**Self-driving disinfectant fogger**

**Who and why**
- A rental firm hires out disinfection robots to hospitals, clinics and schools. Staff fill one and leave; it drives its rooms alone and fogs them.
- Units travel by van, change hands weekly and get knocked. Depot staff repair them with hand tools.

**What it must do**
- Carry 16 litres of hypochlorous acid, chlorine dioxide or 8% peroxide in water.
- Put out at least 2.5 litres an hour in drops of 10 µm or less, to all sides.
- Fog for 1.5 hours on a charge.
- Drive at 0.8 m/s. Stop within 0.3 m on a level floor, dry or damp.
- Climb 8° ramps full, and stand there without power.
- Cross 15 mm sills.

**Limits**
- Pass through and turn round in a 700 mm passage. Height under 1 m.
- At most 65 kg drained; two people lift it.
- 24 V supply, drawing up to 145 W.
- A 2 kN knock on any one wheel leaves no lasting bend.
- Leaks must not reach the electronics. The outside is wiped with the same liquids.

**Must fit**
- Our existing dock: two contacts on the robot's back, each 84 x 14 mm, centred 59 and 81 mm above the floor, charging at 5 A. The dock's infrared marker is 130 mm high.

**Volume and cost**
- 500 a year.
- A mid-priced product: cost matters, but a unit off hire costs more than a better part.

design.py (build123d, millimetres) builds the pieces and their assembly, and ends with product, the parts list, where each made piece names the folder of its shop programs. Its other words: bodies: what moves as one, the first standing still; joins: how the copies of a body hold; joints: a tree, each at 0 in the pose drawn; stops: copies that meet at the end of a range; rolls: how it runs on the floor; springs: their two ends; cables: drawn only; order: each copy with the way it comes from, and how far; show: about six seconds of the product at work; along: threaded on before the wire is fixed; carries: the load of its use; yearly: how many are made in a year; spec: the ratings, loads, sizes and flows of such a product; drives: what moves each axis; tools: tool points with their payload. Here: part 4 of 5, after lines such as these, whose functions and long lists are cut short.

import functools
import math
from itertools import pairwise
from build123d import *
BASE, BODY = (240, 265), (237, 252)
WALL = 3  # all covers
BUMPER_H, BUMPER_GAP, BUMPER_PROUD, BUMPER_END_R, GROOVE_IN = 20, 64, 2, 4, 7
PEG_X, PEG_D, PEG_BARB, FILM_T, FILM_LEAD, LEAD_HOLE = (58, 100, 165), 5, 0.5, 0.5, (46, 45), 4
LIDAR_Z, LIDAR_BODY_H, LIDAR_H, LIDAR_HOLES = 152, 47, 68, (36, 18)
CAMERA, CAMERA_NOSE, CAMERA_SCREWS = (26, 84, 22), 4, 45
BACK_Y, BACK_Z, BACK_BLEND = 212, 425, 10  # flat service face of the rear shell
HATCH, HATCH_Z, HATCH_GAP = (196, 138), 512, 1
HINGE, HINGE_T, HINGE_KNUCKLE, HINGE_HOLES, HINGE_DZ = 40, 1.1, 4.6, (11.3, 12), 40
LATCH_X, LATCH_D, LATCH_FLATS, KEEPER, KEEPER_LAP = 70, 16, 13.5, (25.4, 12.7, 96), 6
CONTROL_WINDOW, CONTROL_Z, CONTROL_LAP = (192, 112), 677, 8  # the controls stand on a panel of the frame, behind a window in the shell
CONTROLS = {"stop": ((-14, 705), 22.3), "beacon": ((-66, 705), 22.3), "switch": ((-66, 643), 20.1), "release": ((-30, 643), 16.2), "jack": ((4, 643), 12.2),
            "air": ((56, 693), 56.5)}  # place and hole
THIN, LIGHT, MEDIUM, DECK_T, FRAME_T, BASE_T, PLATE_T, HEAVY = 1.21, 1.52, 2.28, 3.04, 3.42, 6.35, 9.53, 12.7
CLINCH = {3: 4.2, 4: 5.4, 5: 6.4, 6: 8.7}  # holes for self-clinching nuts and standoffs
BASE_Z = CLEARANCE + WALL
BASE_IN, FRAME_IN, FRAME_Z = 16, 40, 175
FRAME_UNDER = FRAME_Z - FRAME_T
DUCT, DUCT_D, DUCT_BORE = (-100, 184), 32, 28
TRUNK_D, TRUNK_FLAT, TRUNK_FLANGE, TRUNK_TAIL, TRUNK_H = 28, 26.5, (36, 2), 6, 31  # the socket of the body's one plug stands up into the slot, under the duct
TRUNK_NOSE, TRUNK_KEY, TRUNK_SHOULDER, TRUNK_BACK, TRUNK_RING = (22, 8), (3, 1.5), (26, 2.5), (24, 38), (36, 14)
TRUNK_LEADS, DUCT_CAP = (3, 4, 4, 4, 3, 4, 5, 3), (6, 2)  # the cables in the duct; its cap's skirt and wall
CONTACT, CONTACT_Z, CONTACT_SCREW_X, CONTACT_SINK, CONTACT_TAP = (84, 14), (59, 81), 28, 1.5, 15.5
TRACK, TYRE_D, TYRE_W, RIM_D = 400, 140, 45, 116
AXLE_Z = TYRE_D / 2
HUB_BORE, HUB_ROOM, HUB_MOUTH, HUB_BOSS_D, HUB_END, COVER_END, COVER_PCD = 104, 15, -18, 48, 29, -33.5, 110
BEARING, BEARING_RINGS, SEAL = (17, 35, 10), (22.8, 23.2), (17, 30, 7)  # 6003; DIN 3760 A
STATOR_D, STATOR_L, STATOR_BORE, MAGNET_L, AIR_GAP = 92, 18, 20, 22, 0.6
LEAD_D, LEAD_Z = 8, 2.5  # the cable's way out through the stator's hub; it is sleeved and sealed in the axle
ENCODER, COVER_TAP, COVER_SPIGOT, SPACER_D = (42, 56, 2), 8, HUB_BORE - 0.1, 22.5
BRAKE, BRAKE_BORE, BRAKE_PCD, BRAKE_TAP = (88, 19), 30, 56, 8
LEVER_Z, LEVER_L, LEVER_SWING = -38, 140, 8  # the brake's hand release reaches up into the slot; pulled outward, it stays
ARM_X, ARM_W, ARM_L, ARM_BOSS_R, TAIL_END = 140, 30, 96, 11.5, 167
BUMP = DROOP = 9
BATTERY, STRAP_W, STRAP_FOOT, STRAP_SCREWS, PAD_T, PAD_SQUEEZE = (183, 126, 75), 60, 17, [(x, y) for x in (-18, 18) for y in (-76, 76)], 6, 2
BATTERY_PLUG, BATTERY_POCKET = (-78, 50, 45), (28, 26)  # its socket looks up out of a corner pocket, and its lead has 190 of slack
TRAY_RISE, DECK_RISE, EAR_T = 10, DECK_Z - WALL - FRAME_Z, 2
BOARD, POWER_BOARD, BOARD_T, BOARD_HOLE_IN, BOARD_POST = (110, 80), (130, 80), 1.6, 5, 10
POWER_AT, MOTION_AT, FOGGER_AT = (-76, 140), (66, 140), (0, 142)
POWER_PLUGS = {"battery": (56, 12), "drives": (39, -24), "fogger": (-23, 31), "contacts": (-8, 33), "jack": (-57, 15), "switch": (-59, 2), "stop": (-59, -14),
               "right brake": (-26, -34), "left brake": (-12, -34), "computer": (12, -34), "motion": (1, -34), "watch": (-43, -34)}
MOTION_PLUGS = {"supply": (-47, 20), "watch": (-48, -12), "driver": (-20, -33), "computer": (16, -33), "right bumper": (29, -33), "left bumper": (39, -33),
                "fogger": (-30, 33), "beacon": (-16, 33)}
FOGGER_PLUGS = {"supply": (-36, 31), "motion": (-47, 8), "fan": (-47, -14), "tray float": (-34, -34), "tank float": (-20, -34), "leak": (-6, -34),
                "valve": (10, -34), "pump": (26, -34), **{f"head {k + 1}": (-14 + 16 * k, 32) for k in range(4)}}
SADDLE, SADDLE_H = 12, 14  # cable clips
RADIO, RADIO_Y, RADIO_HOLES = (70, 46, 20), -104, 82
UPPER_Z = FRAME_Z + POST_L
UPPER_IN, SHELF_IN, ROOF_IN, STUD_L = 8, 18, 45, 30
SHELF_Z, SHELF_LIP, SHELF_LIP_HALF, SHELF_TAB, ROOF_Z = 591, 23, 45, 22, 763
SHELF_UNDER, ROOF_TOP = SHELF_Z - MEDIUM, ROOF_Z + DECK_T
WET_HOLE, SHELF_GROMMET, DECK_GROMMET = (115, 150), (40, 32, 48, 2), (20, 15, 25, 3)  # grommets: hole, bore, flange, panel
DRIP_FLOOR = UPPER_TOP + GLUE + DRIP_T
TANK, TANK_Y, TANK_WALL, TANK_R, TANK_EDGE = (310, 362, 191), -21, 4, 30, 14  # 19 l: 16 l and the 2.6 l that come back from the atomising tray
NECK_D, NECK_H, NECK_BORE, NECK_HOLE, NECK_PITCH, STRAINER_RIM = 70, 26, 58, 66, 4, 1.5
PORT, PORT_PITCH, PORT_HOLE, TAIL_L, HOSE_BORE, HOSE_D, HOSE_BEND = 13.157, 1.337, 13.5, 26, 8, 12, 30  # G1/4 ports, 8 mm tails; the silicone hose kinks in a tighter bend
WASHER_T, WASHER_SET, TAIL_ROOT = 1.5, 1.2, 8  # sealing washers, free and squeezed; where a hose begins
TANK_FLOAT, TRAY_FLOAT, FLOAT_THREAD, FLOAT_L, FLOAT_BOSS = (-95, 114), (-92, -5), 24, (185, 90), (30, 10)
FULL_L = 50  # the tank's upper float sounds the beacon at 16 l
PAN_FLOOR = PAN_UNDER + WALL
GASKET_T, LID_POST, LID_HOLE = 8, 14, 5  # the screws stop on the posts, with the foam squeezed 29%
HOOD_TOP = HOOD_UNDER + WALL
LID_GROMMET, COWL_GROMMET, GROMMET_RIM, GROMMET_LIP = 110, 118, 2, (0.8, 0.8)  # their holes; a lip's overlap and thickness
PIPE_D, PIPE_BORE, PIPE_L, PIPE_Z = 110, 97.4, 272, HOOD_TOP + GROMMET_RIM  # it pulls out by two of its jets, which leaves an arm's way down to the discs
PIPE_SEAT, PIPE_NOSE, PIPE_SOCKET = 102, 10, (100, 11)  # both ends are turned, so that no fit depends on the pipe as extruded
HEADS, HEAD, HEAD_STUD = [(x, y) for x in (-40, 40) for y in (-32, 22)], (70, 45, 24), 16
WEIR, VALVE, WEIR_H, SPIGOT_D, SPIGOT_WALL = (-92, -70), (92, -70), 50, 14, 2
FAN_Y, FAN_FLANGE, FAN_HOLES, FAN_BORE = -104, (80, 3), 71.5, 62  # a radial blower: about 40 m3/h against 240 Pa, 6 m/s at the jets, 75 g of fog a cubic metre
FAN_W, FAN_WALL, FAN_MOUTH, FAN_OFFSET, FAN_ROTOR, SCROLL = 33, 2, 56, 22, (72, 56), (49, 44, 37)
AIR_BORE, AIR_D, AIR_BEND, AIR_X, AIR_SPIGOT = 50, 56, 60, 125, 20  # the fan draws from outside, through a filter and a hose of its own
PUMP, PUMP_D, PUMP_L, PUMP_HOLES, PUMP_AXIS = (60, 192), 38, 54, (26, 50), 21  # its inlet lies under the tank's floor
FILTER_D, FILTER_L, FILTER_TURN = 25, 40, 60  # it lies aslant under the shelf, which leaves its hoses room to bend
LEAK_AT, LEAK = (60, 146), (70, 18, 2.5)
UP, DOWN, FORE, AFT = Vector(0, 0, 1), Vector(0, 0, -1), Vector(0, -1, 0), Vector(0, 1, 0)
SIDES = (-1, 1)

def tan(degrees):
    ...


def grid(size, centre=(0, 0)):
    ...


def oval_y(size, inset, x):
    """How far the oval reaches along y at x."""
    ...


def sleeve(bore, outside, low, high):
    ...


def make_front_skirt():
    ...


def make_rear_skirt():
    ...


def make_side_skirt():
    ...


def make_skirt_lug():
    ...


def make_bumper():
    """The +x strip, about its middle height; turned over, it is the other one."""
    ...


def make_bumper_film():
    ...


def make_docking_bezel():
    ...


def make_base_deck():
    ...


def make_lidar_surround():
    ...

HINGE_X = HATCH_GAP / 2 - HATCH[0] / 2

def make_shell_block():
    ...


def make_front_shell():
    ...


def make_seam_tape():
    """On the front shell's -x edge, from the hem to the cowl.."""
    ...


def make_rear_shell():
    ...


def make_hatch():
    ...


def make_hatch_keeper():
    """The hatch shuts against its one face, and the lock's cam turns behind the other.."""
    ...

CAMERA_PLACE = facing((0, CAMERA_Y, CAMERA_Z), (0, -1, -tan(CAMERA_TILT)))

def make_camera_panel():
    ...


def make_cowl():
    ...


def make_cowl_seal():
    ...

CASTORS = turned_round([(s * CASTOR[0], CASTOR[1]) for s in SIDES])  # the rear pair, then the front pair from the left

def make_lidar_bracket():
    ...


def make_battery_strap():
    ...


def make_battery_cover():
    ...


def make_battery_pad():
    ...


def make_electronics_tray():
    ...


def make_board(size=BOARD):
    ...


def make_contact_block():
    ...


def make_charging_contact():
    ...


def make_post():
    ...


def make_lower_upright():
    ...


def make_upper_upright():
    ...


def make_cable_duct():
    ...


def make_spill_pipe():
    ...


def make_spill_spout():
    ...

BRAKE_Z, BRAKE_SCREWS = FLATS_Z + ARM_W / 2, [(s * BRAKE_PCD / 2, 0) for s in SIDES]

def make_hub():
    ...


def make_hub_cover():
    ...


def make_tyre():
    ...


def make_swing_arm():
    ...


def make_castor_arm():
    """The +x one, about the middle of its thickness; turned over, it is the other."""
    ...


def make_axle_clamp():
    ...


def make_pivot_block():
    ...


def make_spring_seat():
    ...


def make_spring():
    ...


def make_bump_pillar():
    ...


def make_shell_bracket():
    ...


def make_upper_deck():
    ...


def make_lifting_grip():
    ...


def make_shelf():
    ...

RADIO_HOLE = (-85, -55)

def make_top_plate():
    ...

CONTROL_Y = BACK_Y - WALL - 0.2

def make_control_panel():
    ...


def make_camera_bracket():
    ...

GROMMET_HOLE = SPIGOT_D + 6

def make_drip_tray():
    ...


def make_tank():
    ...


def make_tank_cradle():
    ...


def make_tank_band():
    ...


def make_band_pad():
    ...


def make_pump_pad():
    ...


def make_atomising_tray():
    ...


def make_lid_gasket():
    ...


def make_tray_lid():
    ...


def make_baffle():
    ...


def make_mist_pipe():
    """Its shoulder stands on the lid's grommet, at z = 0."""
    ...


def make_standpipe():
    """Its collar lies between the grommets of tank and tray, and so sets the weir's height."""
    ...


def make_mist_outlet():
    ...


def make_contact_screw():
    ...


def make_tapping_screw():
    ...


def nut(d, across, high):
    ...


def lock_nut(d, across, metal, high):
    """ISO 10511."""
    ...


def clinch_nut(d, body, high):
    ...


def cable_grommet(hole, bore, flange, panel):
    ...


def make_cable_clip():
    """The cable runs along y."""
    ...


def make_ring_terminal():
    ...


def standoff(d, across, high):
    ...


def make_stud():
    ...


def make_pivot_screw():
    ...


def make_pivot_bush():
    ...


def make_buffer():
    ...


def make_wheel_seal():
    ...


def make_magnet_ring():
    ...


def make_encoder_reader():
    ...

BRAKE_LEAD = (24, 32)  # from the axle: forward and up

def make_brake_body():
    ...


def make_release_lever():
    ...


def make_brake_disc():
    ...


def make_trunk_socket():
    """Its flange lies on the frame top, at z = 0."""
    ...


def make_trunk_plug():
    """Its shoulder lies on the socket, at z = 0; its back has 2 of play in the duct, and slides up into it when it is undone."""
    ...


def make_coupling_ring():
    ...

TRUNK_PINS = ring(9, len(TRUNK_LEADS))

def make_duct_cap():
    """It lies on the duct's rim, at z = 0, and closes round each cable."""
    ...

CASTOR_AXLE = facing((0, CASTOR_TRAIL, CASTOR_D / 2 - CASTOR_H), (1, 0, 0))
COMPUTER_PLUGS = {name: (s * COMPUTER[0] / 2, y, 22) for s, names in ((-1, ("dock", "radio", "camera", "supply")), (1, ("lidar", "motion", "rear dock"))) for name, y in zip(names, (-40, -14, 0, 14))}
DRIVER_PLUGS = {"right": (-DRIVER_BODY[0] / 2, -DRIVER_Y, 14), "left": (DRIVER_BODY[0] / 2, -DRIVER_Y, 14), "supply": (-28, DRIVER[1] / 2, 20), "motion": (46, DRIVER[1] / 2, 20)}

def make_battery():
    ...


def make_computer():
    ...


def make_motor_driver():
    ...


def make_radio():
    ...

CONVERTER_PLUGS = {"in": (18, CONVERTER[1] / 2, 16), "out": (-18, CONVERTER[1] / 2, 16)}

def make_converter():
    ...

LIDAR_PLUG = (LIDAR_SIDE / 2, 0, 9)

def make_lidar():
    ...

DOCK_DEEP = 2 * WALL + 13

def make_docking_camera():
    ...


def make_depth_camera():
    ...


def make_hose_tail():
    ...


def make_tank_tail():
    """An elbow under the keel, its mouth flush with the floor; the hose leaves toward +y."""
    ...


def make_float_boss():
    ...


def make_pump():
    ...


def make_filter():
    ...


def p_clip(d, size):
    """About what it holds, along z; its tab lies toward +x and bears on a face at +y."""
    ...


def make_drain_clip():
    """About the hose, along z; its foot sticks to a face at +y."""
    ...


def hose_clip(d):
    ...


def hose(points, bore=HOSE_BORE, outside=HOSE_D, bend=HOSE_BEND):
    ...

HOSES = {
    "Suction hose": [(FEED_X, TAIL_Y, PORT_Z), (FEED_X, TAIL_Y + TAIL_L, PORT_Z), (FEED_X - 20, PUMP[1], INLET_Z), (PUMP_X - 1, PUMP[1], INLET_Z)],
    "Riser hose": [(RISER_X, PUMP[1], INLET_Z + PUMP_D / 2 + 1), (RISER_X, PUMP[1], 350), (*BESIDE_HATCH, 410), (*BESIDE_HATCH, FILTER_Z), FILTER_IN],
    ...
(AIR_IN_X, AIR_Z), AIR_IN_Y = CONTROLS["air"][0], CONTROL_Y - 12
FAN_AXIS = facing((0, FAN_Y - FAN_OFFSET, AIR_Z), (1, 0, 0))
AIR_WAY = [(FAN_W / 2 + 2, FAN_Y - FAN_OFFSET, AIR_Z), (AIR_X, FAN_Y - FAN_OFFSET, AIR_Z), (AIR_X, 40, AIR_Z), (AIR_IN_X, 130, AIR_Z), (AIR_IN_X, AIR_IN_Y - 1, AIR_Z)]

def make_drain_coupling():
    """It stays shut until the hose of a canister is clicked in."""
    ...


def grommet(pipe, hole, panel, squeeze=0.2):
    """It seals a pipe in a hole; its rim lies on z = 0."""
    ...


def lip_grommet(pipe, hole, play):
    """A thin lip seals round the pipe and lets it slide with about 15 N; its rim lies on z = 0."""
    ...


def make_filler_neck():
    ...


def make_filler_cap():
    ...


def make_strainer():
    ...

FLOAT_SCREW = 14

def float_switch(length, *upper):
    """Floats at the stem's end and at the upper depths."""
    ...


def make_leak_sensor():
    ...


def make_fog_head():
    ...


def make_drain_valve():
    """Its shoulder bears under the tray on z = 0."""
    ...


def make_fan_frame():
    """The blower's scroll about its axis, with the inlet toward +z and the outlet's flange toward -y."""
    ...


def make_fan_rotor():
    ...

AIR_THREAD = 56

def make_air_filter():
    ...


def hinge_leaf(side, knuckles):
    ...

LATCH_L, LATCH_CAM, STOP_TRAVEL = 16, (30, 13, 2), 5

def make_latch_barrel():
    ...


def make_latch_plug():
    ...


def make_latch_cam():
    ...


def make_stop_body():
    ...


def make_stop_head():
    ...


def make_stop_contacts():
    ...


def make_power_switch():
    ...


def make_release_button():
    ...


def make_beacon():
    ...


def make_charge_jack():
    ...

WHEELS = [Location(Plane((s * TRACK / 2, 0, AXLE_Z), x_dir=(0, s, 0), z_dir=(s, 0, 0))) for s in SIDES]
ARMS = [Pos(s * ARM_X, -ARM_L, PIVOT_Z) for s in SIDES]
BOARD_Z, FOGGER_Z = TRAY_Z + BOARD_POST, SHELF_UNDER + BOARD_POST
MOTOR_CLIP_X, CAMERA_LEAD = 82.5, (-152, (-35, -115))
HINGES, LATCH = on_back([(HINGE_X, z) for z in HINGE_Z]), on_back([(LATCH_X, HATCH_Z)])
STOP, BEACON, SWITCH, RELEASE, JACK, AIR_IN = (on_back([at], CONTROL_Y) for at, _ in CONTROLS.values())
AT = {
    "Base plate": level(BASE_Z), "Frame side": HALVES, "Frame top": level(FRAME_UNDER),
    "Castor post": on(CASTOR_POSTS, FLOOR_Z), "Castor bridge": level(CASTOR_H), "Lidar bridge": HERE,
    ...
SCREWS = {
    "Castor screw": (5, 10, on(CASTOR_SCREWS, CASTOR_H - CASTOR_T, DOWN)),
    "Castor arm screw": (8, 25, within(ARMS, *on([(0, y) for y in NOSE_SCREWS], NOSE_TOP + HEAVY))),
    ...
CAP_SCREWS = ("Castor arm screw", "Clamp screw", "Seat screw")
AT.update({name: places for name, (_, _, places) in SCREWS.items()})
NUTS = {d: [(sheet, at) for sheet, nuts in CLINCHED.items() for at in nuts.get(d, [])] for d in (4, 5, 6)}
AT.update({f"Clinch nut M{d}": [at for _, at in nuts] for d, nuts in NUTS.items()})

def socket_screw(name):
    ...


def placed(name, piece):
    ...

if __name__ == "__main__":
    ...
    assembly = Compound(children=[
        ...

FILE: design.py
        *placed("Stator spacer", sleeve(STATOR_BORE + 0.1, SPACER_D, STATOR_L / 2, HUB_ROOM)),  # Stator spacer
        *placed("Encoder reader", make_encoder_reader()),  # Encoder reader
        *placed("Hub", make_hub()),  # Hub
        *placed("Magnet ring", make_magnet_ring()),  # Magnet ring
        *placed("Tyre", make_tyre()),  # Tyre
        *placed("Hub cover", make_hub_cover()),  # Hub cover
        *placed("Bearing inner ring", sleeve(BEARING[0], BEARING_RINGS[0], 0, BEARING[2])),  # Bearing inner ring
        *placed("Bearing outer ring", sleeve(BEARING_RINGS[1], BEARING[1], 0, BEARING[2])),  # Bearing outer ring
        *placed("Encoder ring", sleeve(*ENCODER[:2], 0, ENCODER[2])),  # Encoder ring

        *placed("Wheel seal", make_wheel_seal()),  # Wheel seal
        *placed("Brake body", make_brake_body()),  # Brake body
        *placed("Brake disc", make_brake_disc()),  # Brake disc
        *placed("Release lever", make_release_lever()),  # Release lever
        *placed("Swing arm", make_swing_arm()),  # Swing arm
        *placed("Castor arm", make_castor_arm()),  # Castor arm
        *placed("Pivot block", make_pivot_block()),  # Pivot block
        *placed("Axle clamp", make_axle_clamp()),  # Axle clamp
        *placed("Pivot bush", make_pivot_bush()),  # Pivot bush
        *placed("Pivot screw", make_pivot_screw()),  # Pivot screw
        *placed("Spring seat", make_spring_seat()),  # Spring seat
        *placed("Spring", make_spring()),  # Spring
        *placed("Bump pillar", make_bump_pillar()),  # Bump pillar
        *placed("Buffer", make_buffer()),  # Buffer
        *placed("Battery", make_battery()),  # Battery
        *placed("Battery strap", make_battery_strap()),  # Battery strap
        *placed("Battery pad", make_battery_pad()),  # Battery pad
        *placed("Battery cover", make_battery_cover()),  # Battery cover
        *placed("Tray standoff", standoff(4, 7, TRAY_RISE)),  # Tray standoff
        *placed("Electronics tray", make_electronics_tray()),  # Electronics tray
        *placed("Computer", make_computer()),  # Computer
        *placed("Motor driver", make_motor_driver()),  # Motor driver
        *placed("Board standoff", sleeve(3, CLINCH[3], 0, BOARD_POST)),  # Board standoff
        *placed("Cable clip", make_cable_clip()),  # Cable clip
        *placed("Power board", make_board(POWER_BOARD)),  # Power board
        *placed("Motion board", make_board()),  # Motion board
        *placed("Fogger board", make_board()),  # Fogger board
        *placed("Contact block", make_contact_block()),  # Contact block
        *placed("Charging contact", make_charging_contact()),  # Charging contact
        *placed("Contact screw", make_contact_screw()),  # Contact screw
        *placed("Plate nut", nut(3, 5.5, 2.4)),  # Plate nut
        *placed("Contact nut", nut(3, 5.5, 2.4)),  # Contact nut
        *placed("Ring terminal", make_ring_terminal()),  # Ring terminal
        *placed("Terminal nut", lock_nut(3, 5.5, 2.4, 4)),  # Terminal nut
        *placed("Lidar bracket", make_lidar_bracket()),  # Lidar bracket
        *placed("Lidar", make_lidar()),  # Lidar
        *placed("Deck standoff", standoff(4, 7, DECK_RISE)),  # Deck standoff
        *placed("Base deck", make_base_deck()),  # Base deck
        *placed("Lidar surround", make_lidar_surround()),  # Lidar surround
        *placed("Front skirt", make_front_skirt()),  # Front skirt
        *placed("Rear skirt", make_rear_skirt()),  # Rear skirt
        *placed("Side skirt", make_side_skirt()),  # Side skirt
        *placed("Skirt lug", make_skirt_lug()),  # Skirt lug
        *placed("Bumper", make_bumper()),  # Bumper
        *placed("Bumper film", make_bumper_film()),  # Bumper film
        *placed("Docking bezel", make_docking_bezel()),  # Docking bezel
        *placed("Docking camera", make_docking_camera()),  # Docking camera
        *placed("Docking camera screw", make_tapping_screw()),  # Docking camera screw
        *placed("Trunk socket", make_trunk_socket()),  # Trunk socket
        *placed("Trunk nut", nut(TRUNK_D, 34, 4)),  # Trunk nut
        *placed("Trunk plug", make_trunk_plug()),  # Trunk plug
        *placed("Coupling ring", make_coupling_ring()),  # Coupling ring
        *placed("Post", make_post()),  # Post
        *placed("Cable duct", make_cable_duct()),  # Cable duct
        *placed("Duct cap", make_duct_cap()),  # Duct cap
        *placed("Upper deck", make_upper_deck()),  # Upper deck
        *placed("Lifting grip", make_lifting_grip()),  # Lifting grip
        *placed("Lower upright", make_lower_upright()),  # Lower upright
        *placed("Shelf", make_shelf()),  # Shelf
        *placed("Upper upright", make_upper_upright()),  # Upper upright
        *placed("Top plate", make_top_plate()),  # Top plate
        *placed("Control panel", make_control_panel()),  # Control panel
        *placed("Shell bracket", make_shell_bracket()),  # Shell bracket
        *placed("Deck grommet", cable_grommet(*DECK_GROMMET)),  # Deck grommet
        *placed("Shelf grommet", cable_grommet(*SHELF_GROMMET)),  # Shelf grommet
        *placed("Stud", make_stud()),  # Stud
        *placed("Drip tray", make_drip_tray()),  # Drip tray
        *placed("Leak sensor", make_leak_sensor()),  # Leak sensor
        *placed("Spill pipe", make_spill_pipe()),  # Spill pipe
        *placed("Spill spout", make_spill_spout()),  # Spill spout
        *placed("Drain grommet", grommet(HOSE_D, DECK_GROMMET[0], DRIP_FLOOR - UPPER_Z, 0.12)),  # Drain grommet
        *placed("Tank cradle", make_tank_cradle()),  # Tank cradle
        *placed("Tank", make_tank()),  # Tank
        *placed("Tank band", make_tank_band()),  # Tank band
        *placed("Band pad", make_band_pad()),  # Band pad
        *placed("Tank tail", make_tank_tail()),  # Tank tail
        *placed("Tank grommet", grommet(SPIGOT_D, GROMMET_HOLE, TANK_WALL)),  # Tank grommet
        *placed("Float boss", make_float_boss()),  # Float boss
        *placed("Float washer", sleeve(FLOAT_THREAD + 0.1, 32, 0, WASHER_T)),  # Float washer
        *placed("Tank float", float_switch(FLOAT_L[0], FULL_L)),  # Tank float
        *placed("Filler neck", make_filler_neck()),  # Filler neck
        *placed("Strainer", make_strainer()),  # Strainer
        *placed("Filler cap", make_filler_cap()),  # Filler cap
        *placed("Pump pad", make_pump_pad()),  # Pump pad
        *placed("Pump", make_pump()),  # Pump
        *placed("Hose tail", make_hose_tail()),  # Hose tail
        *placed("Port washer", sleeve(PORT + 0.1, 19, 0, WASHER_T)),  # Port washer
        *placed("Port nut", nut(PORT, 17, 4.5)),  # Port nut
        *placed("Atomising tray", make_atomising_tray()),  # Atomising tray
        *placed("Drain valve", make_drain_valve()),  # Drain valve
        *placed("Tray grommet", grommet(SPIGOT_D, GROMMET_HOLE, WALL)),  # Tray grommet
        *placed("Standpipe", make_standpipe()),  # Standpipe
        *placed("Fog head", make_fog_head()),  # Fog head
        *placed("Head washer", sleeve(HEAD_STUD + 0.1, 26, 0, WASHER_T)),  # Head washer
        *placed("Head nut", nut(HEAD_STUD, 22, 5)),  # Head nut
        *placed("Lid post", sleeve(3, CLINCH[3], 0, LID_POST)),  # Lid post
        *placed("Lid gasket", make_lid_gasket()),  # Lid gasket
        *placed("Tray lid", make_tray_lid()),  # Tray lid
        *placed("Lid washer", sleeve(3.2, 7, 0, 0.5)),  # Lid washer
        *placed("Baffle", make_baffle()),  # Baffle
        *placed("Lid grommet", lip_grommet(PIPE_SEAT, LID_GROMMET, 1)),  # Lid grommet
        *placed("Mist pipe", make_mist_pipe()),  # Mist pipe
        *placed("Fan frame", make_fan_frame()),  # Fan frame
        *placed("Fan rotor", make_fan_rotor()),  # Fan rotor
        *placed("Fan nut", lock_nut(4, 7, 3.2, 5)),  # Fan nut
        *placed("Air hose", hose(AIR_WAY, AIR_BORE, AIR_D, AIR_BEND)),  # Air hose
        *placed("Air hose clip", hose_clip(AIR_D)),  # Air hose clip
        *placed("Air filter", make_air_filter()),  # Air filter
        *placed("Air filter nut", sleeve(AIR_THREAD, 66, 0, 6)),  # Air filter nut
        *placed("Tray float", float_switch(FLOAT_L[1])),  # Tray float
        *placed("Float nut", nut(FLOAT_THREAD, 30, 5)),  # Float nut
        *placed("Filter", make_filter()),  # Filter
        *placed("Filter clip", p_clip(FILTER_D, 5)),  # Filter clip
        *placed("Drain clip", make_drain_clip()),  # Drain clip
        *placed("Suction hose", hose(HOSES["Suction hose"])),  # Suction hose
        *placed("Riser hose", hose(HOSES["Riser hose"])),  # Riser hose
        *placed("Feed hose", hose(HOSES["Feed hose"])),  # Feed hose
        *placed("Drain hose", hose(HOSES["Drain hose"])),  # Drain hose
        *placed("Hose clip", hose_clip(HOSE_D)),  # Hose clip
        *placed("Drain coupling", make_drain_coupling()),  # Drain coupling
        *placed("Radio", make_radio()),  # Radio
        *placed("Converter", make_converter()),  # Converter
        *placed("Cowl", make_cowl()),  # Cowl
        *placed("Cowl seal", make_cowl_seal()),  # Cowl seal
        *placed("Cowl grommet", lip_grommet(PIPE_D, COWL_GROMMET, 2)),  # Cowl grommet
        *placed("Mist outlet", make_mist_outlet()),  # Mist outlet
        *placed("Camera bracket", make_camera_bracket()),  # Camera bracket
        *placed("Depth camera", make_depth_camera()),  # Depth camera
        *placed("Camera panel", make_camera_panel()),  # Camera panel
        *placed("Panel screw", make_tapping_screw()),  # Panel screw
        *placed("Front shell", make_front_shell()),  # Front shell
        *placed("Rear shell", make_rear_shell()),  # Rear shell
        *placed("Seam tape", make_seam_tape()),  # Seam tape
        *placed("Shell block", make_shell_block()),  # Shell block
        *placed("Block insert", sleeve(4, 5, -8, 0)),  # Block insert
        *placed("Hatch", make_hatch()),  # Hatch
        *placed("Hinge fixed leaf", hinge_leaf(-1, SIDES)),  # Hinge fixed leaf
        *placed("Hinge moving leaf", hinge_leaf(1, [0])),  # Hinge moving leaf
        *placed("Hinge nut", lock_nut(3, 5.5, 2.4, 4)),  # Hinge nut
        *placed("Hatch keeper", make_hatch_keeper()),  # Hatch keeper
        *placed("Lock barrel", make_latch_barrel()),  # Lock barrel
        *placed("Lock plug", make_latch_plug()),  # Lock plug
        *placed("Lock cam", make_latch_cam()),  # Lock cam
        *placed("Lock nut", nut(LATCH_D, 19, 2.5)),  # Lock nut
        *placed("Stop button body", make_stop_body()),  # Stop button body
        *placed("Stop button head", make_stop_head()),  # Stop button head
        *placed("Stop button contacts", make_stop_contacts()),  # Stop button contacts
        *placed("Stop button nut", sleeve(22, 29, 0, 6)),  # Stop button nut
        *placed("Power switch", make_power_switch()),  # Power switch
        *placed("Charge jack", make_charge_jack()),  # Charge jack
        *placed("Jack nut", nut(12, 14, 2)),  # Jack nut
        *placed("Release button", make_release_button()),  # Release button
        *placed("Release nut", nut(16, 18, 3)),  # Release nut
        *placed("Beacon", make_beacon()),  # Beacon
        *placed("Beacon nut", sleeve(22, 29, 0, 6)),  # Beacon nut
        *placed("Castor screw", socket_screw("Castor screw")),  # Castor screw
        *placed("Castor arm screw", socket_screw("Castor arm screw")),  # Castor arm screw
        *placed("Castor post screw", socket_screw("Castor post screw")),  # Castor post screw
        *placed("Bridge screw", socket_screw("Bridge screw")),  # Bridge screw
        *placed("Frame foot screw", socket_screw("Frame foot screw")),  # Frame foot screw
        *placed("Pivot block screw", socket_screw("Pivot block screw")),  # Pivot block screw
        *placed("Hub screw", socket_screw("Hub screw")),  # Hub screw
        *placed("Clamp screw", socket_screw("Clamp screw")),  # Clamp screw
        *placed("Brake screw", socket_screw("Brake screw")),  # Brake screw
        *placed("Seat screw", socket_screw("Seat screw")),  # Seat screw
        *placed("Strap screw", socket_screw("Strap screw")),  # Strap screw
        *placed("Battery cover screw", socket_screw("Battery cover screw")),  # Battery cover screw
        *placed("Contact block screw", socket_screw("Contact block screw")),  # Contact block screw
        *placed("Tray screw", socket_screw("Tray screw")),  # Tray screw
        *placed("Unit screw", socket_screw("Unit screw")),  # Unit screw
        *placed("Board screw", socket_screw("Board screw")),  # Board screw
        *placed("Lidar screw", socket_screw("Lidar screw")),  # Lidar screw
        *placed("Lidar bracket screw", socket_screw("Lidar bracket screw")),  # Lidar bracket screw
        *placed("Pillar screw", socket_screw("Pillar screw")),  # Pillar screw
        *placed("Frame top screw", socket_screw("Frame top screw")),  # Frame top screw
        *placed("Post screw", socket_screw("Post screw")),  # Post screw
        *placed("Deck screw", socket_screw("Deck screw")),  # Deck screw
        *placed("Skirt screw", socket_screw("Skirt screw")),  # Skirt screw
        *placed("Band screw", socket_screw("Band screw")),  # Band screw
        *placed("Pump screw", socket_screw("Pump screw")),  # Pump screw
        *placed("Grip screw", socket_screw("Grip screw")),  # Grip screw
        *placed("Bracket screw", socket_screw("Bracket screw")),  # Bracket screw
        *placed("Fan screw", socket_screw("Fan screw")),  # Fan screw
        *placed("Lid screw", socket_screw("Lid screw")),  # Lid screw
        *placed("Filter clip screw", socket_screw("Filter clip screw")),  # Filter clip screw
        *placed("Control panel screw", socket_screw("Control panel screw")),  # Control panel screw
        *placed("Converter screw", socket_screw("Converter screw")),  # Converter screw
        *placed("Camera screw", socket_screw("Camera screw")),  # Camera screw
        *placed("Camera bracket screw", socket_screw("Camera bracket screw")),  # Camera bracket screw
        *placed("Top plate screw", socket_screw("Top plate screw")),  # Top plate screw
        *placed("Radio screw", socket_screw("Radio screw")),  # Radio screw
        *placed("Cowl screw", socket_screw("Cowl screw")),  # Cowl screw
        *placed("Block screw", socket_screw("Block screw")),  # Block screw
        *placed("Shell screw", socket_screw("Shell screw")),  # Shell screw
        *placed("Back screw", socket_screw("Back screw")),  # Back screw
        *placed("Hinge screw", socket_screw("Hinge screw")),  # Hinge screw
        *placed("Clinch nut M4", clinch_nut(4, 7.9, 2)),  # Clinch nut M4
        *placed("Clinch nut M5", clinch_nut(5, 8.7, 2)),  # Clinch nut M5
        *placed("Clinch nut M6", clinch_nut(6, 11, 4)),  # Clinch nut M6
    ])


# ---------------------------------------------------------------- pieces
def every(*names):
    return [f"{name}-{k + 1}" for name in names for k in range(len(AT[name]))]


def share(k, *names, of=2):
    """The copies in the k-th of so many equal shares."""
    return [copy for name in names for n in [len(AT[name]) // of] for copy in every(name)[k * n:(k + 1) * n]]


def made(material, finish, *names):
    return {name: {"folder": name.lower().replace(" ", "_"), "material": material, "finish": finish} for name in names}


def bought(title, material, finish, grams, *threads):
    return {"bought": title, "material": material, "finish": finish, "grams": grams, **({"threads": list(threads)} if threads else {})}


def thread(male, d, pitch, start, end, at=(0, 0)):
    return {"male": male, "d": d, "pitch": pitch, "from": [*at, start], "to": [*at, end]}


def spacer(d, pitch, across, high, grams):
    return bought(f"brass hexagon spacer M{d} x {high:g}, male-female", "brass", "brass", grams,
                  thread(True, d, pitch, 0, -2 * d), thread(False, d, pitch, high, high - min(high - 1.5, 8)))


IVORY, BLACK, COATED = "#e8e6d8 plastic", "black plastic", "dark grey paint"
MOTOR, CASTOR_UNIT = "frameless outer-rotor brushless motor 104 x 18, 24 V 150 W, 5 N m, Hall sensors", "swivel castor, top plate 60 x 60, 75 x 25 polyurethane, 60 kg"
ENCODER_UNIT, FAN_UNIT = "magnetic encoder ring and reader 56, bore 42, 4096 steps", "radial blower fan with brushless motor, 97 x 33, IP68, 24 V 13 W, 67 m3/h, 490 Pa, inlet spigot 50"
HINGE_UNIT, LOCK_UNIT = "butt hinge 40 x 40 x 1.1, steel, 2 screws a leaf, 4 kg a pair", "cam lock M16 x 16, flats 13.5, screwed-on cam 30, keyed alike"
STOP_UNIT, FLOAT_UNIT, JACK_UNIT = "mushroom stop button, 22 mm hole, latching, 3 NC, 24 V 3 A", "reed float switch M24 x 1.5, PP, 24 V 0.5 A", "DC panel socket 5.5 x 2.5, M12, 30 V 8 A"
FOG_UNIT = "ultrasonic fog head, two 1.7 MHz discs, 24 V 24 W, 0.75 l/h, with dry-run cut-out"
BRAKE_UNIT = "spring-applied brake 88 x 19, 6 N m, 24 V 10 W, with lockable hand release and release switch"
TRUNK_UNIT, PLUG_UNIT = "circular panel socket M28 with a flat, keyed, 37 poles, 7.5 A, IP67", "circular cable plug with coupling ring M28, keyed, 37 poles, 7.5 A, IP67"
RELEASE_UNIT, BEACON_UNIT = "stainless momentary push button M16 x 1, 24 V 3 A", "flashing buzzer, 22 mm hole, amber, 12 V 30 mA, 85 dB"
AIR_UNIT = "air inlet M56 for a 50 hose, with louvres and a washable foam filter"

PIECES = {
    **made("ABS", IVORY, "Front skirt", "Rear skirt", "Side skirt", "Base deck", "Front shell", "Rear shell", "Camera panel", "Hatch", "Hatch keeper", "Shell block", "Skirt lug"),
    **made("ABS", "#ececea plastic", "Cowl"), **made("ABS", "#3c3e3e plastic", "Lidar surround"), **made("ABS", "#6f726e plastic", "Docking bezel"),
    **made("silicone", "#8f917c rubber", "Bumper"), **made("rubber NR", "black rubber", "Tyre"), **made("rubber EPDM", "black rubber", "Pump pad"),
    **made("foam", "black rubber", "Battery pad", "Band pad", "Lid gasket"),  # closed-cell EPDM sponge
    **made("mild steel S235", COATED, "Base plate", "Frame side", "Lidar bridge", "Frame top", "Battery cover"), **made("structural steel S355", COATED, "Castor bridge", "Castor arm"),
    **made("mild steel S235", "zinc steel", "Swing arm", "Post", "Castor post", "Battery strap"), **made("steel C45", "blackened steel", "Axle"), **made("spring steel", "spring steel", "Spring"),  # the axle is quenched and tempered, for a yield of about 430 MPa
    **made("aluminium 5052-H32", "aluminium", "Lidar bracket", "Electronics tray", "Shell bracket", "Camera bracket", "Top plate"), **made("aluminium 5052-H32", COATED, "Control panel"),
    **made("aluminium 6061-T6", "aluminium", "Hub", "Hub cover", "Axle clamp", "Pivot block", "Spring seat", "Bump pillar", "Upper upright", "Lifting grip"),
    **made("stainless steel 303", "stainless steel", "Lower upright"),
    **made("stainless steel 304", "stainless steel", "Upper deck", "Shelf", "Tank band"), **made("stainless steel 316", "stainless steel", "Baffle"),
    **made("acetal (POM)", BLACK, "Contact block"), **made("copper", "nickel", "Charging contact"), **made("FR4", "green", "Power board", "Motion board", "Fogger board"),
    **made("PVC", "grey plastic", "Cable duct", "Drip tray", "Spill pipe", "Spill spout", "Tank cradle"), **made("HDPE", "white plastic", "Tank"),
    **made("PP", "white plastic", "Atomising tray", "Tray lid", "Mist pipe", "Standpipe", "Mist outlet"),

    **{name: {"bought": f"{'ISO4762' if name in CAP_SCREWS else 'ISO7380'} M{d}x{length}"} for name, (d, length, _) in SCREWS.items()},
    **{name: {"bought": size} for name, size in {
        "Contact screw": "ISO10642 M3x35", "Plate nut": "ISO4032 M3", "Contact nut": "ISO4032 M3", "Terminal nut": "ISO10511 M3", "Hinge nut": "ISO10511 M3", "Fan nut": "ISO10511 M4", "Lid washer": "ISO7089 M3",
        "Board standoff": f"STANDOFF M3x{BOARD_POST}", "Lid post": f"STANDOFF M3x{LID_POST}", **{f"Clinch nut M{d}": f"CLINCH M{d}" for d in NUTS},  # hardened stainless in the stainless plates
        "Stud": f"ROD M8x{STUD_L}", "Block insert": "INSERT M4x8",
        "Docking camera screw": "TAPPING 2.9x9.5", "Panel screw": "TAPPING 2.9x9.5", "Bearing inner ring": "BEARING 6003", "Bearing outer ring": "BEARING 6003"}.items()},
    "Fan screw": {"bought": f"ISO7380 M4x{SCREWS['Fan screw'][1]}", "material": "stainless steel 316", "finish": "stainless steel"},  # their heads stand in the fog
    "Tray standoff": spacer(4, 0.7, 7, TRAY_RISE, 3.6), "Deck standoff": spacer(4, 0.7, 7, DECK_RISE, 3.6),
    "Ring terminal": bought("crimp ring terminal M3, red, 0.5-1.5 mm2", "copper, tinned", "tin", 0.5),
    "Cable clip": bought("self-adhesive stand-off cable clip, 4 to 5 mm, 14 high, nylon", "pa6", BLACK, 0.5),
    "Deck grommet": bought("push-in rubber grommet for a 20 mm hole, 20 x 15, 3 mm panel", "rubber", "black rubber", 1.9),
    "Shelf grommet": bought("push-in rubber grommet for a 40 mm hole, 40 x 32, 2 mm panel", "rubber", "black rubber", 6.9),
    "Pivot screw": bought("shoulder screw 12 x 50, M10, ISO 7379, 12.9", "steel", "blackened steel", 66.8, thread(True, 10, 1.5, -3, -16)),
    "Pivot bush": bought("flanged plain bush 12 x 14 x 12, flange 20, plastic", "filled pa6 with solid lubricant", "dark grey plastic", 0.94),
    "Buffer": bought("rubber buffer 20 x 8, M6 stud", "rubber", "black rubber", 8, thread(True, 6, 1, 0, -6)),
    "Stator key": bought("parallel key DIN 6885 A 6 x 6 x 14", "steel", "steel", 3.6),
    "Stator spacer": bought("steel spacer ring 20 x 22.5 x 6", "steel", "steel", 3.8),
    "Wheel seal": bought("rotary shaft seal 17 x 30 x 7, type A, nbr", "rubber", "black rubber", 7.4),
    "Stator": bought(MOTOR, "steel", "copper", 780), "Magnet ring": bought(MOTOR, "steel", "nickel", 260),
    "Brake body": bought(BRAKE_UNIT, "steel", "zinc steel", 600, *(thread(False, 5, 0.8, BRAKE_Z, BRAKE_Z + BRAKE_TAP, at) for at in BRAKE_SCREWS)),
    "Brake disc": bought(BRAKE_UNIT, "steel", "dark grey", 45), "Release lever": bought(BRAKE_UNIT, "steel", "zinc steel", 52),
    "Encoder ring": bought(ENCODER_UNIT, "steel", "blackened steel", 14), "Encoder reader": bought(ENCODER_UNIT, "pa6", BLACK, 4),
    "Castor plate": bought(CASTOR_UNIT, "zinc steel", "zinc steel", 110), "Castor fork": bought(CASTOR_UNIT, "zinc steel", "zinc steel", 150), "Castor wheel": bought(CASTOR_UNIT, "polyurethane", "grey", 95),
    "Battery": bought("lithium-ion battery pack 24 V 15 Ah, 30 A, with protection board and thermistor", "ABS", "blue plastic", 3500),
    "Computer": bought("fanless navigation computer 12 V 15 W", "aluminium", "black paint", 720),
    "Motor driver": bought("dual brushless servo driver 24 V, 2 x 15 A, CAN, enable input", "aluminium", "black paint", 480),
    "Radio": bought("Wi-Fi and 4G radio module, USB, 5 V 2 W", "ABS", BLACK, 70),
    "Converter": bought("potted buck-boost converter, 18 to 36 V in, 24 V 150 W out", "aluminium", "aluminium", 290),
    "Trunk socket": bought(TRUNK_UNIT, "pa6", BLACK, 32, thread(True, TRUNK_D, 1, 0, -FRAME_T - TRUNK_TAIL), thread(True, TRUNK_D, 1, TRUNK_H - 11, TRUNK_H)),
    "Trunk nut": bought(TRUNK_UNIT, "pa6", BLACK, 2, thread(False, TRUNK_D, 1, 0, 4)),
    "Trunk plug": bought(PLUG_UNIT, "pa6", BLACK, 26), "Coupling ring": bought(PLUG_UNIT, "pa6", BLACK, 6, thread(False, TRUNK_D, 1, -TRUNK_NOSE[1], TRUNK_SHOULDER[1])),
    "Duct cap": bought("membrane cable entry cap for 32 conduit, EPDM, pierced for eight cables", "rubber EPDM", "grey rubber", 3.5),
    "Cowl seal": bought("self-adhesive closed-cell EPDM sponge strip 10 x 6.35, 990 long", "foam", "#e8e6d8 rubber", 9),
    "Seam tape": bought("self-adhesive closed-cell EPDM sponge tape 3 x 3, 590 long", "foam", "#e8e6d8 rubber", 0.8),
    "Lidar": bought("2D lidar scanner 270 degrees, 5 V 2.5 W", "PC", BLACK, 190, *(thread(False, 3, 0.5, 0, 7, at) for at in grid(LIDAR_HOLES))),
    "Docking camera": bought("infrared docking camera with four emitters, USB, 5 V 1.5 W", "PC", BLACK, 45),
    "Depth camera": bought("stereo depth camera, USB, 5 V 2 W", "aluminium", BLACK, 75, *(thread(False, 3, 0.5, -CAMERA[2], 6 - CAMERA[2], (0, s * CAMERA_SCREWS / 2)) for s in SIDES)),
    "Bumper film": {**bought("self-adhesive membrane switch strip 16 x 220, 24 V 50 mA, with 8k2 end resistor", "PET", BLACK, 3), "flexible": True},
    "Leak sensor": bought("two-electrode liquid leak sensor pad, 5 V", "PVC", BLACK, 5),
    "Tank float": bought(f"{FLOAT_UNIT}, stem {FLOAT_L[0]}, two floats", "PP", "white plastic", 34, thread(True, FLOAT_THREAD, 1.5, 0, -FLOAT_SCREW)),
    "Tray float": bought(f"{FLOAT_UNIT}, stem {FLOAT_L[1]}", "PP", "white plastic", 18, thread(True, FLOAT_THREAD, 1.5, 0, -FLOAT_SCREW)),
    "Float nut": bought("plastic lock nut M24 x 1.5", "PP", "white plastic", 2, thread(False, FLOAT_THREAD, 1.5, 0, 5)),
    "Float boss": bought("spin-weld boss M24 x 1.5, HDPE", "HDPE", "white plastic", 7, thread(False, FLOAT_THREAD, 1.5, FLOAT_BOSS[1], -TANK_WALL)),
    "Float washer": bought("flat sealing washer 24.1 x 32 x 1.5, EPDM", "rubber EPDM", "black rubber", 0.6),
    "Tank tail": bought("weld-in elbow hose tail 8, HDPE", "HDPE", "white plastic", 4),
    "Tank grommet": bought("pipe grommet 14 in 20, panel 4, EPDM", "rubber EPDM", "black rubber", 3), "Tray grommet": bought("pipe grommet 14 in 20, panel 3, EPDM", "rubber EPDM", "black rubber", 2.5),
    "Drain grommet": bought("pipe grommet 12 in 20, panel 5, EPDM", "rubber EPDM", "black rubber", 3), "Lid grommet": bought("lip grommet 102 in 110, panel 3, EPDM", "rubber EPDM", "black rubber", 12),
    "Cowl grommet": bought("lip grommet 110 in 118, panel 3, silicone", "silicone", "white rubber", 9),
    "Filler neck": bought("spin-weld filler neck 70 x 4, HDPE", "HDPE", "white plastic", 55, thread(True, NECK_D, NECK_PITCH, NECK_H, 6)),
    "Strainer": bought("filler neck strainer 57 x 60", "PP", "white plastic", 14),
    "Filler cap": bought("vented screw cap 70 x 4", "PP", "blue plastic", 30, thread(False, NECK_D, NECK_PITCH, 0, -20)),
    "Pump": bought("magnetically coupled brushless pump 24 V 3 W, 1.2 l/min at 0.5 m, 8 mm tails", "PPS", BLACK, 110),  # the standpipe returns that with 9 mm of head
    "Filter": bought("inline strainer 100 mesh, 8 mm tails", "PP", "clear", 15),
    "Hose tail": bought("hose tail G1/4 x 8, PP", "PP", "white plastic", 3, thread(True, PORT, PORT_PITCH, 0, -10)),
    "Port nut": bought("plastic lock nut G1/4", "PP", "white plastic", 0.5, thread(False, PORT, PORT_PITCH, 0, 4.5)),
    "Port washer": bought("flat sealing washer 13.3 x 19 x 1.5, EPDM", "rubber EPDM", "black rubber", 0.3), "Head washer": bought("flat sealing washer 16.1 x 26 x 1.5, EPDM", "rubber EPDM", "black rubber", 0.6),
    "Drain valve": bought("solenoid drain valve G1/4, normally open, 24 V 4 W", "PP", BLACK, 130, thread(True, PORT, PORT_PITCH, 0, 9)),
    "Fog head": bought(FOG_UNIT, "stainless steel 316", "stainless steel", 210, thread(True, HEAD_STUD, 1.5, 0, -14)),
    "Head nut": bought("plastic lock nut M16 x 1.5", "PP", "white plastic", 1, thread(False, HEAD_STUD, 1.5, 0, 5)),
    "Fan frame": bought(FAN_UNIT, "pbt, glass-filled", BLACK, 135), "Fan rotor": bought(FAN_UNIT, "pbt, glass-filled", "dark grey plastic", 55),
    "Air hose": bought("corrugated air hose 50 x 56, EPDM", "rubber EPDM", "black rubber", 105),
    "Air hose clip": bought("spring hose clip 56, stainless", "stainless steel", "stainless steel", 7),
    "Air filter": bought(AIR_UNIT, "PP", BLACK, 28, thread(True, AIR_THREAD, 2, 0, AIR_IN_Y - CONTROL_Y)), "Air filter nut": bought(AIR_UNIT, "PP", BLACK, 5, thread(False, AIR_THREAD, 2, 0, 6)),
    "Filter clip": bought("nylon P-clip for 25, M5 hole at 20.5", "pa6", BLACK, 2.5), "Drain clip": bought("self-adhesive snap-in hose clip 12, nylon", "pa6", BLACK, 1.5),
    **{name: bought("silicone hose 8 x 12", "silicone", "white rubber", round(0.072 * sum(math.dist(a, b) for a, b in pairwise(way)))) for name, way in HOSES.items()},
    "Hose clip": bought("spring hose clip 12, stainless", "stainless steel", "stainless steel", 1.5), "Drain coupling": bought("self-closing quick coupling, 8 mm tail, PP", "PP", "blue plastic", 6),
    "Hinge fixed leaf": bought(HINGE_UNIT, "zinc steel", "zinc steel", 9.7), "Hinge moving leaf": bought(HINGE_UNIT, "zinc steel", "zinc steel", 7.6),
    "Lock barrel": bought(LOCK_UNIT, "zinc die-cast", "chrome", 11.6, thread(True, LATCH_D, 1, 0, -LATCH_L)), "Lock plug": bought(LOCK_UNIT, "zinc die-cast", "chrome", 9.5),
    "Lock cam": bought(LOCK_UNIT, "zinc steel", "zinc steel", 7), "Lock nut": bought(LOCK_UNIT, "zinc steel", "zinc steel", 2.2, thread(False, LATCH_D, 1, 0, 2.5)),
    "Stop button body": bought(STOP_UNIT, "pa6", BLACK, 14, thread(True, 22, 1.5, 0, -13)), "Stop button head": bought(STOP_UNIT, "pa6", "red plastic", 14),
    "Stop button nut": bought(STOP_UNIT, "pa6", "grey plastic", 4, thread(False, 22, 1.5, 0, 6)), "Stop button contacts": bought(STOP_UNIT, "pa6", "grey plastic", 38),
    "Power switch": bought("round rocker switch, hole 20, on-off, 10 A 250 V", "pa6", BLACK, 6),
    "Charge jack": bought(JACK_UNIT, "brass", "nickel", 7, thread(True, 12, 1, 0, -11)), "Jack nut": bought(JACK_UNIT, "brass", "nickel", 1, thread(False, 12, 1, 0, 2)),
    "Release button": bought(RELEASE_UNIT, "stainless steel", "stainless steel", 14, thread(True, 16, 1, 0, -15)),
    "Release nut": bought(RELEASE_UNIT, "brass", "nickel", 2, thread(False, 16, 1, 0, 3)),
    "Beacon": bought(BEACON_UNIT, "PC", "orange plastic", 20, thread(True, 22, 1.5, 0, -15)), "Beacon nut": bought(BEACON_UNIT, "pa6", "grey plastic", 2, thread(False, 22, 1.5, 0, 6)),
}


# ---------------------------------------------------------------- bodies, joins and joints
HANDS = ("right", "left")
CASTOR_NAMES = [f"castor {k + 1}" for k in range(len(CASTORS))]
CASTOR_SEATS, FRONT_CASTORS = ("frame", "frame", "left arm", "right arm"), (3, 2)

BODIES = {
    "frame": every("Base plate"),
    **{f"{hand} arm": share(k, "Swing arm", "Pivot bush", "Axle clamp", "Clamp screw", "Axle", "Stator key", "Stator", "Stator spacer", "Encoder reader", "Bearing inner ring", "Brake body", "Brake screw")
       + share(k, "Spring seat", "Seat screw", of=4) + share(k, "Castor arm", "Castor arm screw") + share(FRONT_CASTORS[k], "Castor plate", "Castor screw", of=4) for k, hand in enumerate(HANDS)},
    **{f"{hand} release": share(k, "Release lever") for k, hand in enumerate(HANDS)},
    **{f"{hand} wheel": share(k, "Hub", "Magnet ring", "Tyre", "Hub cover", "Hub screw", "Bearing outer ring", "Encoder ring", "Wheel seal", "Brake disc") for k, hand in enumerate(HANDS)},
    **{f"{name} {part}": [f"Castor {part}-{k + 1}"] for k, name in enumerate(CASTOR_NAMES) for part in ("fork", "wheel")},
    "fan": every("Fan rotor"), "hatch": every("Hatch", "Hinge moving leaf", "Lock barrel", "Lock nut") + share(1, "Hinge screw", "Hinge nut"),
    "lock": every("Lock plug", "Lock cam"), "stop button": every("Stop button head"),
}


def joined(how, name, others):
    """Each copy of a piece with its share of the others."""
    others = every(others) if isinstance(others, str) else others
    return [[copy, others[k * len(others) // len(AT[name])], how] for k, copy in enumerate(every(name))]


JOINS = [
    *joined("glue", "Tyre", "Hub"), *joined("glue", "Magnet ring", "Hub"), *joined("press", "Stator", "Axle"), *joined("glue", "Encoder reader", "Stator"),
    *joined("press", "Bearing outer ring", ["Hub-1", "Hub cover-1", "Hub-2", "Hub cover-2"]), *joined("glue", "Bearing inner ring", "Axle"),
    *joined("glue", "Encoder ring", "Hub cover"), *joined("press", "Wheel seal", "Hub cover"), *joined("press", "Pivot bush", "Swing arm"),
    *([f"Clinch nut M{d}-{k + 1}", sheet, "press"] for d, nuts in NUTS.items() for k, (sheet, _) in enumerate(nuts)),
    *joined("press", "Board standoff", ["Electronics tray-1", "Electronics tray-1", "Shelf-1"]), *joined("press", "Lid post", "Shelf"),
    *joined("glue", "Cable clip", ["Electronics tray-1", "Shelf-1"]), *joined("snap", "Deck grommet", "Top plate"), *joined("snap", "Shelf grommet", "Shelf"),
    *joined("glue", "Battery pad", "Battery strap"), *joined("glue", "Bumper film", "Front skirt"), *joined("snap", "Bumper", "Front skirt"), *joined("glue", "Skirt lug", "Side skirt"),
    *joined("glue", "Cable duct", "Upper deck"), *joined("press", "Duct cap", "Cable duct"), *joined("glue", "Drip tray", "Upper deck"), *joined("glue", "Drain clip", "Upper deck"),
    *(join for name in ("Cable duct", "Spill spout", "Tank cradle", "Leak sensor") for join in joined("glue", name, "Drip tray")), *joined("glue", "Spill pipe", "Base plate"),
    *joined("snap", "Drain grommet", "Upper deck"), *joined("glue", "Band pad", "Tank band"),
    *joined("weld", "Filler neck", "Tank"), *joined("weld", "Tank tail", "Tank"), *joined("weld", "Float boss", "Tank"), *joined("weld", "Mist outlet", "Mist pipe"),
    *joined("snap", "Lid grommet", "Tray lid"), *joined("rests", "Mist pipe", "Lid grommet"), *joined("snap", "Cowl grommet", "Cowl"),
    *joined("clamp", "Air hose clip", "Air hose"), ["Air hose-1", "Fan frame-1", "press"], ["Air hose-1", "Air filter-1", "press"],
    *joined("snap", "Tank grommet", "Tank"), *joined("snap", "Tray grommet", "Atomising tray"), *joined("press", "Standpipe", "Tray grommet"),
    *joined("clamp", "Filter", "Filter clip"), *joined("clamp", "Hose clip", list(every(*HOSES))), *joined("press", "Drain coupling", "Drain hose"),
    ["Suction hose-1", "Tank tail-1", "press"], ["Suction hose-1", "Pump-1", "press"], ["Riser hose-1", "Pump-1", "press"], ["Riser hose-1", "Filter-1", "press"],
    ["Feed hose-1", "Filter-1", "press"], ["Feed hose-1", "Hose tail-1", "press"], ["Drain hose-1", "Tank tail-2", "press"],
    *joined("glue", "Cowl seal", "Cowl"), *joined("glue", "Seam tape", "Front shell"),
    *joined("glue", "Shell block", "Front shell"), *joined("press", "Block insert", "Shell block"),  # the inserts are melted in
    *joined("glue", "Hatch keeper", "Rear shell"), *joined("snap", "Power switch", "Control panel"),
]


def hinge(name, parent, child, at, axis, **more):
    return {"name": name, "type": "hinge", "on": parent, "moves": child, "at": list(at), "axis": list(axis), **more}


ACROSS, LOCK_TURN, HATCH_SWING = Vector(1, 0, 0), 90, 145
JOINTS = [
    *(hinge(f"{hand} arm", "frame", f"{hand} arm", at.position, ACROSS, range=[-DROOP, BUMP]) for hand, at in zip(HANDS, ARMS)),
    *(hinge(f"{hand} wheel", f"{hand} arm", f"{hand} wheel", at.position, ACROSS) for hand, at in zip(HANDS, WHEELS)),
    *(hinge(f"{hand} release", f"{hand} arm", f"{hand} release", (at * Pos(0, 0, LEVER_Z)).position, AFT * s, range=[0, LEVER_SWING], holds_by=share(k, "Release lever", "Brake body"))
      for k, (hand, s, at) in enumerate(zip(HANDS, SIDES, WHEELS))),
    *(hinge(f"{name} swivel", seat, f"{name} fork", at.position, UP) for name, seat, at in zip(CASTOR_NAMES, CASTOR_SEATS, AT["Castor fork"])),
    *(hinge(f"{name} wheel", f"{name} fork", f"{name} wheel", (at * CASTOR_AXLE).position, ACROSS) for name, at in zip(CASTOR_NAMES, AT["Castor fork"])),
    hinge("fan", "frame", "fan", FAN_AXIS.position, -ACROSS),
    hinge("hatch", "frame", "hatch", (HINGE_X, BACK_Y + HINGE_KNUCKLE / 2, HATCH_Z), UP, range=[0, HATCH_SWING], after={"lock": LOCK_TURN}, holds_by="hand"),
    hinge("lock", "hatch", "lock", LATCH[0].position, AFT, range=[0, LOCK_TURN], holds_by=["Lock plug-1", "Lock barrel-1"]),
    {"name": "stop button", "type": "slide", "on": "frame", "moves": "stop button", "at": list(STOP[0].position), "axis": list(FORE), "range": [0, STOP_TRAVEL],
     "holds_by": ["Stop button head-1", "Stop button body-1"]},  # a twist of the head releases it
]


# ---------------------------------------------------------------- cables
def cable(d, *corners, finish="black rubber", arm=None, riding=3):
    """A cable along corners, each rounded to three diameters and a little; with an arm, the last few ride on it."""
    points = [Vector(p) for p in corners]
    ways = [(b - a).normalized() for a, b in pairwise(points)]
    rows = [(0, points[0], ways[0])]
    for k, (p, a, b) in enumerate(zip(points[1:], ways, ways[1:]), 1):
        reach = 3.2 * d * tan(a.get_angle(b) / 2)
        rows += [(k, p - a * reach, a), (k, p + b * reach, b)]
    rows.append((len(ways), points[-1], ways[-1]))
    return {"d": d, "finish": finish, "through": [[arm if arm and k >= len(points) - riding else "frame", [round(c, 2) for c in p], [round(c, 3) for c in way]] for k, p, way in rows]}


def riser(centre, plugs, low):
    """From a board's plug straight up to z; aside picks one pole of a pair."""
    def way(name, z, aside=(0, 0)):
        x, y = (sum(parts) for parts in zip(centre, plugs[name], aside))
        return [(x, y, low + BOARD_T), (x, y, z)]
    return way


def upright(points, k, low, high):
    return [(*points[k], low), (*points[k], high)]


def socket(name, point, way, lead, copy=0):
    """The last lead millimetres into a unit's socket."""
    end = (AT[name][copy] * Pos(point)).position
    return [tuple(end + Vector(way) * lead), tuple(end)]


power, motion, fogger = riser(POWER_AT, POWER_PLUGS, BOARD_Z), riser(MOTION_AT, MOTION_PLUGS, BOARD_Z), riser(FOGGER_AT, FOGGER_PLUGS, FOGGER_Z)
trunk, wet = (functools.partial(upright, [(hole[0] + x, hole[1] + y) for x, y in TRUNK_PINS]) for hole in (DUCT, WET_HOLE))
POLES = ((-3.6, "red rubber"), (3.6, "black rubber"))


def through_trunk(pin, below, low, high, above):
    """One cable in the base, up to the trunk's socket, and one from the plug on, through the duct."""
    d = TRUNK_LEADS[pin]
    return [cable(d, *below, *trunk(pin, low, FRAME_UNDER - TRUNK_TAIL)), cable(d, *trunk(pin, FRAME_Z + TRUNK_H + TRUNK_BACK[1], high), *above)]


def computer(name, lead):
    return socket("Computer", COMPUTER_PLUGS[name], (math.copysign(1, COMPUTER_PLUGS[name][0]), 0, 0), lead)


def film(s):
    """With a bight, so that the skirt can be drawn off and unplugged."""
    x, z = FILM_LEAD
    return [(s * x, -oval_y(BASE, GROOVE_IN, x), z), (s * x, -242, z), (s * x, -240, 153), (s * 125, -185, 153), (s * 108, -135, 153)]


def control(name, depth, lead, via=CONTROL_Z, aside=0):
    (x, z), y = CONTROLS[name][0], CONTROL_Y - depth
    return [(x, y - lead, via)] * bool(via) + [(x, y - lead, z + aside), (x, y, z + aside)]


def motor_cable(hand, s):
    start, out = socket("Motor driver", DRIVER_PLUGS[hand], (s, 0, 0), 37)[::-1], s * (TRACK / 2 + LEAD_Z)
    return cable(5, *start, (s * 100, 38, 104), (s * 100, 0, AXLE_Z), (out, 0, AXLE_Z), (out, 0, AXLE_Z - 20), arm=f"{hand} arm")


def brake_cable(hand, s, slot_x):
    y, z = -BRAKE_LEAD[0], AXLE_Z + BRAKE_LEAD[1]
    return cable(3.5, *power(f"{hand} brake", 147), (slot_x, 86, 147), (slot_x, 86, z), (s * 110, 76, z), (s * 110, 10, z - 6), (s * 100, y, z), (s * (ARM_X + ARM_W / 2), y, z), arm=f"{hand} arm", riding=1)


def pair(finish, start, z, name, aside):
    return cable(3.2, *start, (*start[-1][:2], z), *power(name, z, aside)[::-1], finish=finish)


def battery_loop(aside):
    """It lies on top of the pack, and lets the pack down far enough to be unplugged."""
    (x, y, z), top = BATTERY_PLUG, BASE_Z + BATTERY[2] + 6
    return [(x - aside, y, BASE_Z + z), (x - aside, y, top), (x - aside, -46 - aside, top), (-46 + aside, -46 - aside, top), (-46 + aside, 85, top)]


def drives_lead(aside):
    return [(x + aside, y, z) for x, y, z in socket("Motor driver", DRIVER_PLUGS["supply"], AFT, 14)[::-1]]


CABLES = [
    *(pair(finish, battery_loop(aside), 174, "battery", (0, -aside)) for aside, finish in POLES),
    *(pair(finish, drives_lead(aside), 164, "drives", (aside, 0)) for aside, finish in POLES),
    *(motor_cable(hand, s) for hand, s in zip(HANDS, SIDES)), *(brake_cable(hand, s, x) for hand, s, x in zip(HANDS, SIDES, (-70, -62))),
    cable(3, *power("motion", 158), *motion("supply", 158)[::-1]),
    cable(4, *power("watch", 164), (-95, 126, 164), *motion("watch", 164)[::-1]),
    cable(3, *motion("driver", 165), (DRIVER_PLUGS["motion"][0], 83, 165), *socket("Motor driver", DRIVER_PLUGS["motion"], AFT, 12.5)),
    cable(3, *motion("computer", 158), (82, -50, 158), *computer("motion", 22)),
    cable(3.5, *power("computer", 158), (-77, -30, 158), *computer("supply", 17)),
    cable(4, *computer("lidar", 22)[::-1], *socket("Lidar", LIDAR_PLUG, ACROSS, 51)),
    cable(4, *computer("dock", 110)[::-1], (-150, -185, 141), (-60, -208, 141), *socket("Docking camera", (0, 0, -DOCK_DEEP), AFT, 17)),
    cable(4, *computer("rear dock", 36)[::-1], (96, 80, 144), (166, 80, 144), (166, 190, 130), *socket("Docking camera", (0, 0, -DOCK_DEEP), FORE, 19, 1)),
    cable(2.5, *film(-1), (-80, -110, 166), (70, -110, 166), (89, -60, 165), (89, 70, 165), *motion("right bumper", 160)[::-1]),
    cable(2.5, *film(1), (108, 70, 153), *motion("left bumper", 153)[::-1]),
    *(cable(2.8, (-CONTACT_SCREW_X - 9, 228.5, z), (-58 - aside, 228.5, z), (-58 - aside, 228.5, 160), *power("contacts", 160, (-aside / 2, 0))[::-1], finish=finish) for z, (aside, finish) in zip(CONTACT_Z[::-1], POLES)),
    *through_trunk(6, power("fogger", 142), 157, 747, socket("Converter", CONVERTER_PLUGS["in"], AFT, 22)),
    cable(5, *socket("Converter", CONVERTER_PLUGS["out"], AFT, 20)[::-1], (-37, 147, 690), *fogger("supply", 655)[::-1]),
    *through_trunk(0, [*motion("fogger", 150), (20, 192, 152)], 152, 631, fogger("motion", 631)[::-1]),
    *through_trunk(7, [*motion("beacon", 157), (-30, 182, 155)], 154, 705, [(-90, 146, 705), *control("beacon", 40, 18, None)]),
    *through_trunk(5, power("jack", 148), 150, 665, [(-108, 142, 665), (-20, 140, 673), *control("jack", 18, 18, 673)]),
    *through_trunk(4, [*power("switch", 145), (-138, 172, 154)], 155, 646, [(-122, 158, 646), *control("switch", 22, 24, None, 3)]),
    cable(2.5, *control("switch", 22, 30, None, -3)[::-1], *control("release", 26, 26, None)),
    *through_trunk(3, [*power("stop", 148), (-146, 150, 152), (-140, 194, 152)], 152, 685, [(-125, 160, 685), (-70, 128, 685), *control("stop", 47, 34, None)]),
    *through_trunk(1, [*computer("camera", 25)[::-1], (-85, 84, 146), (-150, 92, 136), (-150, 190, 134), (-110, 216, 134)], 134, 625,
                   [(-68, 190, 625), (-68, 96, 621), (CAMERA_LEAD[0], 80, 615), *((CAMERA_LEAD[0], y, SHELF_Z + SADDLE_H) for y in (0, -135)), (-110, -170, 656),
                    *socket("Depth camera", (0, 0, -CAMERA[2]), -Plane(CAMERA_PLACE).z_dir, 37)]),
    *through_trunk(2, [*computer("radio", 36)[::-1], (-96, 78, 146), (-157, 84, 143), (-157, 200, 143)], 143, 715,
                   [(-125, 120, 721), (*RADIO_HOLE, 725), (*RADIO_HOLE, ROOF_TOP + 16), *socket("Radio", (-20, RADIO[1] / 2, 11), AFT, 19)]),
    cable(3, *socket("Tank float", (0, 0, 8), UP, 180)[::-1], *fogger("tank float", 671)[::-1]),
    *(cable(3, (x, y, PAN_FLOOR + WASHER_SET - 14), (x, y, low), *[(62, y, low)] * (x < 0), *wet(n, low, 641 - 5 * k), *fogger(f"head {k + 1}", 641 - 5 * k)[::-1])
      for k, ((x, y), n, low) in enumerate(zip(HEADS, (6, 3, 5, 4), (481, 480, 486, 486)))),
    cable(3, *socket("Drain valve", (13, -26, -15), ACROSS, 22)[::-1], *wet(7, 493, 653), *fogger("valve", 653)[::-1]),
    cable(3, *socket("Pump", (PUMP_L / 2, 0, PUMP_AXIS), ACROSS, 20)[::-1], (128, 176, 425), (124, 170, 477), *wet(1, 505, 647), *fogger("pump", 647)[::-1]),
    cable(2, *socket("Leak sensor", (LEAK[0] / 2, 0, 1.5), ACROSS, 25)[::-1], (125, 170, 280), (136, 168, 425), (136, 165, 480), *wet(0, 510, 635), *fogger("leak", 635)[::-1]),
    cable(2.5, (-FAN_W / 2, FAN_Y, HOOD_TOP + 14), (-66, FAN_Y, HOOD_TOP + 14), (-66, 60, HOOD_TOP + 14), *fogger("fan", 643)[::-1]),
    cable(2.5, *socket("Tray float", (0, 0, 8), UP, 14)[::-1], *fogger("tray float", 662)[::-1]),
]


# ---------------------------------------------------------------- order of assembly
def put(copies, way=None, travel=30, **more):
    copies = every(copies) if isinstance(copies, str) and copies in AT else [copies] if isinstance(copies, str) else copies
    return {"put": copies, **({"from": list(way), "travel": travel} if way else {}), **more}


def group(name, way, travel, *steps):
    """Built on a bench, then fitted."""
    return [{"group": name, "steps": list(steps)}, put([f"@{name}"], way, travel)]


def axially(copies, travel=30):
    """Each copy along its own axis; those that share a direction go in one step."""
    steps = {}
    for copy in every(copies) if isinstance(copies, str) else copies:
        name, number = copy.rsplit("-", 1)
        steps.setdefault(tuple(round(c, 4) + 0.0 for c in Plane(AT[name][int(number) - 1]).z_dir), []).append(copy)
    return [put(alike, way, travel) for way, alike in steps.items()]


def clinched(sheet):
    """A sheet, and the nuts that are pressed into it."""
    return [put([sheet]), *axially([nut for nut, other, _ in JOINS if other == sheet and nut.startswith("Clinch")], 10)]


def drive_unit(k, hand, s):
    out, mine = ACROSS * s, functools.partial(share, k)
    bearing = lambda n: share(2 * k + n, "Bearing inner ring", "Bearing outer ring", of=4)
    hub = group(f"{hand} hub", out, 60, put(mine("Hub")), put(bearing(0), -out, 50), put(mine("Magnet ring"), -out, 40), put(mine("Tyre"), out, 55))
    cover = group(f"{hand} hub cover", -out, 70, put(mine("Hub cover")), put(bearing(1), out), put(mine("Encoder ring"), out), put(mine("Wheel seal"), -out))
    wheel = group(f"{hand} motor wheel", DOWN, 180, put(mine("Axle")), put(mine("Stator key"), UP), *group(f"{hand} stator", out, 50, put(mine("Stator")), put(mine("Encoder reader"), -out)),
                  put(mine("Stator spacer"), out), *hub, *cover, put(mine("Hub screw"), -out, 15), put(mine("Brake body", "Brake disc", "Release lever"), -out, 60))
    return group(f"{hand} drive", UP, 160, put(mine("Swing arm")), *(put([bush], ACROSS * side) for bush, side in zip(mine("Pivot bush"), SIDES)),
                 put(share(k, "Spring seat", of=4), UP), put(share(k, "Seat screw", of=4), UP), *wheel, put(mine("Axle clamp"), DOWN), put(mine("Clamp screw"), DOWN),
                 put(mine("Brake screw"), -out, 45))
